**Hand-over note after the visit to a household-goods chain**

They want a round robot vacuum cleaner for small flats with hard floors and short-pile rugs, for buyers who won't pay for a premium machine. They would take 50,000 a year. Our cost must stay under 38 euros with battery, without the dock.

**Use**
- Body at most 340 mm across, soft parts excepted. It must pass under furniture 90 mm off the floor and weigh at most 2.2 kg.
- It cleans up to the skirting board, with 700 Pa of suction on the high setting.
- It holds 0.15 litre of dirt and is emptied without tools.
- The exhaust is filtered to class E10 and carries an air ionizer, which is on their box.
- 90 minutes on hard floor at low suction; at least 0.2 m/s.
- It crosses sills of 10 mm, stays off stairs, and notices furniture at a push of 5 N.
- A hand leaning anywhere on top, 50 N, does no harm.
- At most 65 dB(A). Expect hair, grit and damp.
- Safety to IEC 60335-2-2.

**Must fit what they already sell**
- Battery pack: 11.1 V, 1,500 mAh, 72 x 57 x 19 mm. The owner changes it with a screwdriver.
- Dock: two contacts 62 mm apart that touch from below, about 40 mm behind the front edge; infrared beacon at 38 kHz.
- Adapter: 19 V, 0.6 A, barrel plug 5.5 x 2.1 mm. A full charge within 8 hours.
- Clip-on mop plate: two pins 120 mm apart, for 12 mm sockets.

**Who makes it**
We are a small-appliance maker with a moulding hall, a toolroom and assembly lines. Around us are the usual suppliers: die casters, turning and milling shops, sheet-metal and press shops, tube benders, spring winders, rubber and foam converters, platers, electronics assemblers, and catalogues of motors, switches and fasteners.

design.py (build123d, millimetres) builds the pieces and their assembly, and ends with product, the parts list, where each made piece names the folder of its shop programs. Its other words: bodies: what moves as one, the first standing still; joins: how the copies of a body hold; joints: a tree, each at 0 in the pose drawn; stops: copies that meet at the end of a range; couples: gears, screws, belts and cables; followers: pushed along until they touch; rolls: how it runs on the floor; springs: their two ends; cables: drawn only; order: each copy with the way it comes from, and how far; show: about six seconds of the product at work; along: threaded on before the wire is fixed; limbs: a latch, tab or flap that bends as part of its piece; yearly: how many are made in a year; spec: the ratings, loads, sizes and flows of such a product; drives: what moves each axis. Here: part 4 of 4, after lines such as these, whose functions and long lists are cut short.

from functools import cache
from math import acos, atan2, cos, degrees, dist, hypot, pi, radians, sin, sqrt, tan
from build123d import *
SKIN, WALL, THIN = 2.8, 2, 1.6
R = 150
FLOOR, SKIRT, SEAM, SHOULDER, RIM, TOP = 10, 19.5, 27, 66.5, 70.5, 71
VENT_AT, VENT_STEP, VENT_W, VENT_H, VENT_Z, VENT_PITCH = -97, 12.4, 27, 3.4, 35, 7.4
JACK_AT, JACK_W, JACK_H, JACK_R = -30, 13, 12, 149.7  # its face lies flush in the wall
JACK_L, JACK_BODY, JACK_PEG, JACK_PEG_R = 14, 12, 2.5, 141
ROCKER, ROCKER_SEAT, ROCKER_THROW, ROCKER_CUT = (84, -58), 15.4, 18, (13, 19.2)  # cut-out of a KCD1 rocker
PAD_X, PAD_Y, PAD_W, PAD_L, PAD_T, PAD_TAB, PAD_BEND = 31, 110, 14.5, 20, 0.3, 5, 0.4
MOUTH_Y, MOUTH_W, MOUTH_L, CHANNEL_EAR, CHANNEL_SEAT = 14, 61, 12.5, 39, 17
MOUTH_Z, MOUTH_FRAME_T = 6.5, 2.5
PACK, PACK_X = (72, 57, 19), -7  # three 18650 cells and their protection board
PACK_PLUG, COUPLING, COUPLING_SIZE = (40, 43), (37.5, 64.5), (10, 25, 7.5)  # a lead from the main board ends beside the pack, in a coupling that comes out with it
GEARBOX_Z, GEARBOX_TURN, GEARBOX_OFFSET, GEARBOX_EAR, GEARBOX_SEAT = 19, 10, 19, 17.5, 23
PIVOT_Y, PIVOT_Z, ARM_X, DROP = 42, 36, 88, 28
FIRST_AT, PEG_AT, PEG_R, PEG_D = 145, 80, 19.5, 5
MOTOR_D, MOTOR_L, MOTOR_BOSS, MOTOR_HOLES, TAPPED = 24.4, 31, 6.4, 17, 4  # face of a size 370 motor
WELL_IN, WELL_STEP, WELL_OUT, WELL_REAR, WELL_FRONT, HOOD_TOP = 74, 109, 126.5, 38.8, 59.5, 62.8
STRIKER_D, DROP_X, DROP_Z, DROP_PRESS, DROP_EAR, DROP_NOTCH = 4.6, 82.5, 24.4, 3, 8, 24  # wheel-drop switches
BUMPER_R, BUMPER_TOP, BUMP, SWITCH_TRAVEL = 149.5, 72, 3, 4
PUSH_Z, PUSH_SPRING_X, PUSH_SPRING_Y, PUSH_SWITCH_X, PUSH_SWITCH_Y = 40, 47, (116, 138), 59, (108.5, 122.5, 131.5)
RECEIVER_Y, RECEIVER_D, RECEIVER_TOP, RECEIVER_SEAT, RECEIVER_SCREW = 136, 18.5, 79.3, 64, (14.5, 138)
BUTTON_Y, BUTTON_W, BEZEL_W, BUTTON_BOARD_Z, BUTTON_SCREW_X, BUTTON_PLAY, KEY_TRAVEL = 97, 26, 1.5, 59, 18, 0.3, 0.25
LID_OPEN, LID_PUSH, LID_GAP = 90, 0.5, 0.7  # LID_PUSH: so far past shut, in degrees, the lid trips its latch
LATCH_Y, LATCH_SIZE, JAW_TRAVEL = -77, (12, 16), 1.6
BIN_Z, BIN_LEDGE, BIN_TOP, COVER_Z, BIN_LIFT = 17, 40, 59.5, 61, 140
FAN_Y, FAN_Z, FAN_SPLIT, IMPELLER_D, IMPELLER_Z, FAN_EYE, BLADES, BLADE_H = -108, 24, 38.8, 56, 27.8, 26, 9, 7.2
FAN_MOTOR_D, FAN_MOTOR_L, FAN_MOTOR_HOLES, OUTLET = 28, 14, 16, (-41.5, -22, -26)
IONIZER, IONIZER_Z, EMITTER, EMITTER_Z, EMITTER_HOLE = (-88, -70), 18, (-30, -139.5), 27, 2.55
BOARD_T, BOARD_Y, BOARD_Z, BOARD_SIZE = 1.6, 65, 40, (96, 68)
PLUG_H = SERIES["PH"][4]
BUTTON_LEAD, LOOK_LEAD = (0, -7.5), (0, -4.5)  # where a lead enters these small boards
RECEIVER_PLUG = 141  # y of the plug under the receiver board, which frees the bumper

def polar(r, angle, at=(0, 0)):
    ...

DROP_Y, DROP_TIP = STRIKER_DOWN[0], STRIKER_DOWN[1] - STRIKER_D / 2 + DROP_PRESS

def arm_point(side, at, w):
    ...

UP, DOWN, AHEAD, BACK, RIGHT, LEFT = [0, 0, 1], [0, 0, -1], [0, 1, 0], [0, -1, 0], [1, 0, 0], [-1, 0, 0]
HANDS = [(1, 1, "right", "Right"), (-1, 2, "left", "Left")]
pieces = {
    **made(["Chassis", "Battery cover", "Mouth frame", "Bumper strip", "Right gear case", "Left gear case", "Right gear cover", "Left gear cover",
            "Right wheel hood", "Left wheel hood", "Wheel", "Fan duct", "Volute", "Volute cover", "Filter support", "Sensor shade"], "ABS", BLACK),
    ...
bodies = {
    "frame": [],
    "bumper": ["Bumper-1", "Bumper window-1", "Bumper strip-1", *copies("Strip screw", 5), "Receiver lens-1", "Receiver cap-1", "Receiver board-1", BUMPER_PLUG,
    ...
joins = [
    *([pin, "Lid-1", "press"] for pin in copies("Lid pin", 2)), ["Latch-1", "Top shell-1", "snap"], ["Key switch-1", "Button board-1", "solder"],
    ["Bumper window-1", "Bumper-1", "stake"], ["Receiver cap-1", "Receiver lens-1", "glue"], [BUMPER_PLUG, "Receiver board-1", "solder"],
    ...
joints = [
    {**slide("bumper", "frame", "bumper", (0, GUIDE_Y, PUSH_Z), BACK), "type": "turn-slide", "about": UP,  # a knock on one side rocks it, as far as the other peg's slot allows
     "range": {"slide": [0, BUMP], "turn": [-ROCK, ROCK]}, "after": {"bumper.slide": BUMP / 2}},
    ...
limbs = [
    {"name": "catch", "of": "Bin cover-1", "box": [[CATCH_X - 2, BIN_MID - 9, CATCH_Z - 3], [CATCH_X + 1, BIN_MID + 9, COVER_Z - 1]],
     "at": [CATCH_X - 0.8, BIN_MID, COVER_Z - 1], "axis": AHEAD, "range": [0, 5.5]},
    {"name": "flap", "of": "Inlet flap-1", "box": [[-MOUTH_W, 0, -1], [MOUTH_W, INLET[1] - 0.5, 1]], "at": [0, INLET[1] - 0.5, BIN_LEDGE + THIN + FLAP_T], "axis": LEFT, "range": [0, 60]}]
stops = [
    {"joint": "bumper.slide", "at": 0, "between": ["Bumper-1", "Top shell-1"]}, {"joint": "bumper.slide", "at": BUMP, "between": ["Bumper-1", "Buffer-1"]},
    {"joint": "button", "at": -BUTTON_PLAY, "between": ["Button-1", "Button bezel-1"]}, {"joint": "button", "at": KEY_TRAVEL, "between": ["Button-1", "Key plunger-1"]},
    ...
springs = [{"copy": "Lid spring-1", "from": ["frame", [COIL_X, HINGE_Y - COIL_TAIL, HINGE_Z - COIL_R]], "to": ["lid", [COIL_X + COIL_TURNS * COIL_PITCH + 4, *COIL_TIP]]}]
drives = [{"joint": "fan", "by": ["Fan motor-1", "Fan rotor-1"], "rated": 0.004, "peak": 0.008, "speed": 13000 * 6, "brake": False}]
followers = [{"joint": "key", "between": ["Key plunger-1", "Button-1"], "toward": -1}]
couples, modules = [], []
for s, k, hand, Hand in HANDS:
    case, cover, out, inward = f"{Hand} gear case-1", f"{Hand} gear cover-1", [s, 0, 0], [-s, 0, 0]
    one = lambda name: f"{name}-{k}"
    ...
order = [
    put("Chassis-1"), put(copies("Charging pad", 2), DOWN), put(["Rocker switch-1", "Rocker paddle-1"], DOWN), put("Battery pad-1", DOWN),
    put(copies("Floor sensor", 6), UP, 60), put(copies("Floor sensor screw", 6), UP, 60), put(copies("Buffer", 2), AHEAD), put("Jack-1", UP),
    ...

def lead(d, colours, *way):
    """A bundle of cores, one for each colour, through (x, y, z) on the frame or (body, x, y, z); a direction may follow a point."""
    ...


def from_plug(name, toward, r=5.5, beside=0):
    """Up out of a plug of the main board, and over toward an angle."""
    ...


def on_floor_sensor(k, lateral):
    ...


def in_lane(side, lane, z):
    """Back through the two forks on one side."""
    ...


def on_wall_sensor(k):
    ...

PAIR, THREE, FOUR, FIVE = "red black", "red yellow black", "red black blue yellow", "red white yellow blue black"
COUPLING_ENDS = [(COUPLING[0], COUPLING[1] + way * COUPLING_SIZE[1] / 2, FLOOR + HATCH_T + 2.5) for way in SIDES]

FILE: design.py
cables = [
    *lead(1.4, THREE, (PACK_X + PACK[0] / 2, 82, 26), [1, -0.5, 0], (34.5, 74, 26.5), BACK, (34.5, 48, 26), BACK, (35, 39, 21), DOWN, (37, 46, 15), AHEAD, COUPLING_ENDS[1], AHEAD),
    *lead(1.4, THREE, (*PACK_PLUG, BOARD_Z - PLUG_H), DOWN, (40.5, 50, 26), AHEAD, (40.5, 79, 26), AHEAD, (39.5, 86, 20.5), DOWN, (38, 80, 14.8), BACK, COUPLING_ENDS[0], BACK),
    *lead(1.4, "red", *from_plug("rocker", -15, beside=-1.2), (60.4, 42, 55), (69, 29, 49), *in_lane(1, 1, 43), (77, -48, 42),
          (ROCKER[0], ROCKER[1] + 3.5, ROCKER_SEAT + 17), DOWN),
    *lead(1.4, "red", *from_plug("rocker", -15, beside=1.2), (61.6, 43.6, 55.6), (69.4, 29, 50.8), *in_lane(1, 1, 44.6), (77, -53, 44),
          (ROCKER[0], ROCKER[1] - 3.5, ROCKER_SEAT + 17), DOWN),
    *lead(1.1, PAIR, *from_plug("jack", -78), (49.5, 47.5, 58.5), (57, 41, 58), (65, 29, 50), *in_lane(1, 0, 43.5), (70, -46, 46), (82, -48, 48), (100, -58, 38),
          (*polar(JACK_R - JACK_L, JACK_AT), SEAM + 6), [*polar(1, JACK_AT), 0]),
    *lead(1, FOUR, *from_plug("fan", 195), (-59, 42, 55), (-65, 29, 50), *in_lane(-1, 0, 43.5), (-65.5, -56, 36), (-58, -71, 26),
          (-44, -87, 21), (-28, -98, 17), (*polar(FAN_MOTOR_D / 2, 160, (0, FAN_Y)), FAN_Z - 8), [*polar(1, -20), 0]),
    *lead(1, PAIR, *from_plug("ionizer", 260), (-49, 48.5, 58.5), (-59, 43, 57.5), (-69, 29, 50), *in_lane(-1, 1, 43.5), (-80, -52, 43),
          (IONIZER[0], IONIZER[1] + 8, IONIZER_Z + 16), DOWN),
    *lead(1.6, "white", (IONIZER[0], IONIZER[1] - 8, IONIZER_Z + 16), UP, (-83, -86, 40), (-67, -111, 35), (-53, -131, 30), (-43, -138.5, 29.5),
          (EMITTER[0] - 2, EMITTER[1], EMITTER_Z + 2.5), RIGHT),
    *lead(0.8, FIVE, *from_plug("button", 25), (8, 44, 55), (26, 58, 55), (20, 72, 54), (2, 76, 52.5), (0, 83.5, 51.5), AHEAD,
          (0, BUTTON_Y + BUTTON_LEAD[1], BUTTON_BOARD_Z - BOARD_T), UP),
    *lead(0.8, THREE, *from_plug("receiver", 170), (-30, 99, 56), (-40, 107, 56.5), (-33, 114, 57), (-12, 111, 55), (8, 116, 57), (13, 123, 56), (5, 128, 54), ("bumper", 0, 136, 51.3),
          ("bumper", 0, RECEIVER_PLUG, RECEIVER_SEAT - BOARD_T - PLUG_H), UP),
    *lead(0.8, THREE, *from_plug("wall 2", 100), (2.5, 114, 54), *on_wall_sensor(2)),
    *lead(1.2, "red", *from_plug("pads", 60, 4.5), (24, 107, 44), (PAD_X - 5.5, PAD_Y, 26), (PAD_X - 5.5, PAD_Y, FLOOR + SKIN + PAD_T), DOWN),
    *lead(1.2, "black", *from_plug("pads", 130, 4.5), (-6, 106, 47), (-22, 109, 34), (5.5 - PAD_X, PAD_Y, FLOOR + SKIN + PAD_T), DOWN)]

for s, k, hand, _ in HANDS:
    turn = lambda angle: 90 + s * (angle - 90)
    outer, inner = (1, 2) if s > 0 else (4, 3)
    cables += [
        *lead(0.9, FIVE, *from_plug(f"{hand} wheel", turn(-20 if s < 0 else 5), 6), (s * 55, 40.5, 58.5), (s * 57, 50, 56),
              (f"{hand} arm", *arm_point(s, polar(11, FIRST_AT - 90), -MOTOR_L - 4.7)), [-0.3 * s, -0.3, -0.9]),
        *lead(1, PAIR, *from_plug(f"{hand} brush", turn(15), 7), (s * 57.5, 87.5, GEARBOX_Z + 30), DOWN),
        *lead(0.8, PAIR, *from_plug(f"{hand} bump", turn(60)), (s * 55, 110, 54), (s * PUSH_SWITCH_X, 118, PUSH_Z + 3), DOWN),
        *lead(0.8, THREE, *from_plug(f"wall {2 - s}", turn(35), 7), (s * 58, 103, 57), (s * 77, 96, 55), *on_wall_sensor(2 - s)),
        *lead(0.8, THREE, *from_plug(f"floor {outer}", turn(80)), (s * 50, 83, 53.5), (s * 66, 81, 53), (s * 82, 75, 44), (s * 90, 74, 32), *on_floor_sensor(outer, 6 * s)),
        *lead(0.8, THREE, *from_plug(f"floor {inner}", 90), (s * 24, 108, 47), (s * 22, 115, 33), *on_floor_sensor(inner, 6 * s)),
        *lead(0.8, THREE, *from_plug(f"floor {4 + k}", turn(40 if s > 0 else -45), 7), (s * 40, 54, 56), (s * 60, 55, 55), (s * 70, 62, 53), (s * 88, 63.5, 50), (s * 112, 62, 42),
              (s * 129.5, 36, 33), BACK, (s * 129.7, -14, 33), BACK, *on_floor_sensor(4 + k, 6 * s)),
        *lead(0.8, PAIR, *from_plug(f"{hand} drop", turn(-10 if s > 0 else -50), 8), (s * 47, 33, 60), (s * 62, 30, 56), (s * 68, DROP_NOTCH + 1, 41),
              (s * (WELL_IN + 1), DROP_NOTCH, PIVOT_Z - 1.5), [s, 0, 0], (s * 81, DROP_NOTCH + 1, 27), (s * DROP_X, DROP_Y + 4, DROP_Z - 5), BACK)]


def sweeping(turns):
    return {"right brush": 360 * turns, "left brush": 360 * turns, "fan": 1800 * turns}


product = {
    "name": "Robot vacuum cleaner", "yearly": 50000,
    "pieces": pieces, "bodies": bodies, "joins": joins, "joints": joints, "limbs": limbs, "stops": stops, "couples": couples, "followers": followers,
    "springs": springs, "drives": drives, "cables": cables, "order": order,
    "rolls": {"along": AHEAD, "wheels": [["right wheel", "Tyre-1"], ["left wheel", "Tyre-2"], ["roller", "Caster roller-1"]]},
    "show": [
        {"move": {"roll": 300, **sweeping(4)}, "seconds": 2.5, "steady": True},
        {"move": {"bumper.slide": BUMP, **sweeping(4.5)}, "seconds": 0.3, "steady": True},
        {"move": {"roll": 150, "bumper.slide": 0, "caster": 180, **sweeping(6)}, "seconds": 1},
        {"move": {"latch": JAW_TRAVEL}, "seconds": 0.2},
        {"move": {"lid": LID_OPEN}, "seconds": 0.8},
        {"move": {"handle": 90}, "seconds": 0.4},
        {"move": {"bin": BIN_LIFT}, "seconds": 1}],
    "spec": {"size": [2 * R, 2 * R, RECEIVER_TOP], "grams": 1900, "volts": 11.1, "watts": 11, "run_hours": 1.5,
             "flows": [{"of": "air", "in": [0, MOUTH_Y, MOUTH_Z + 2], "out": [*polar(R - 1.2, VENT_AT), VENT_Z + VENT_PITCH], "open": {"flap": 60}, "bore": 1.5}]},
}
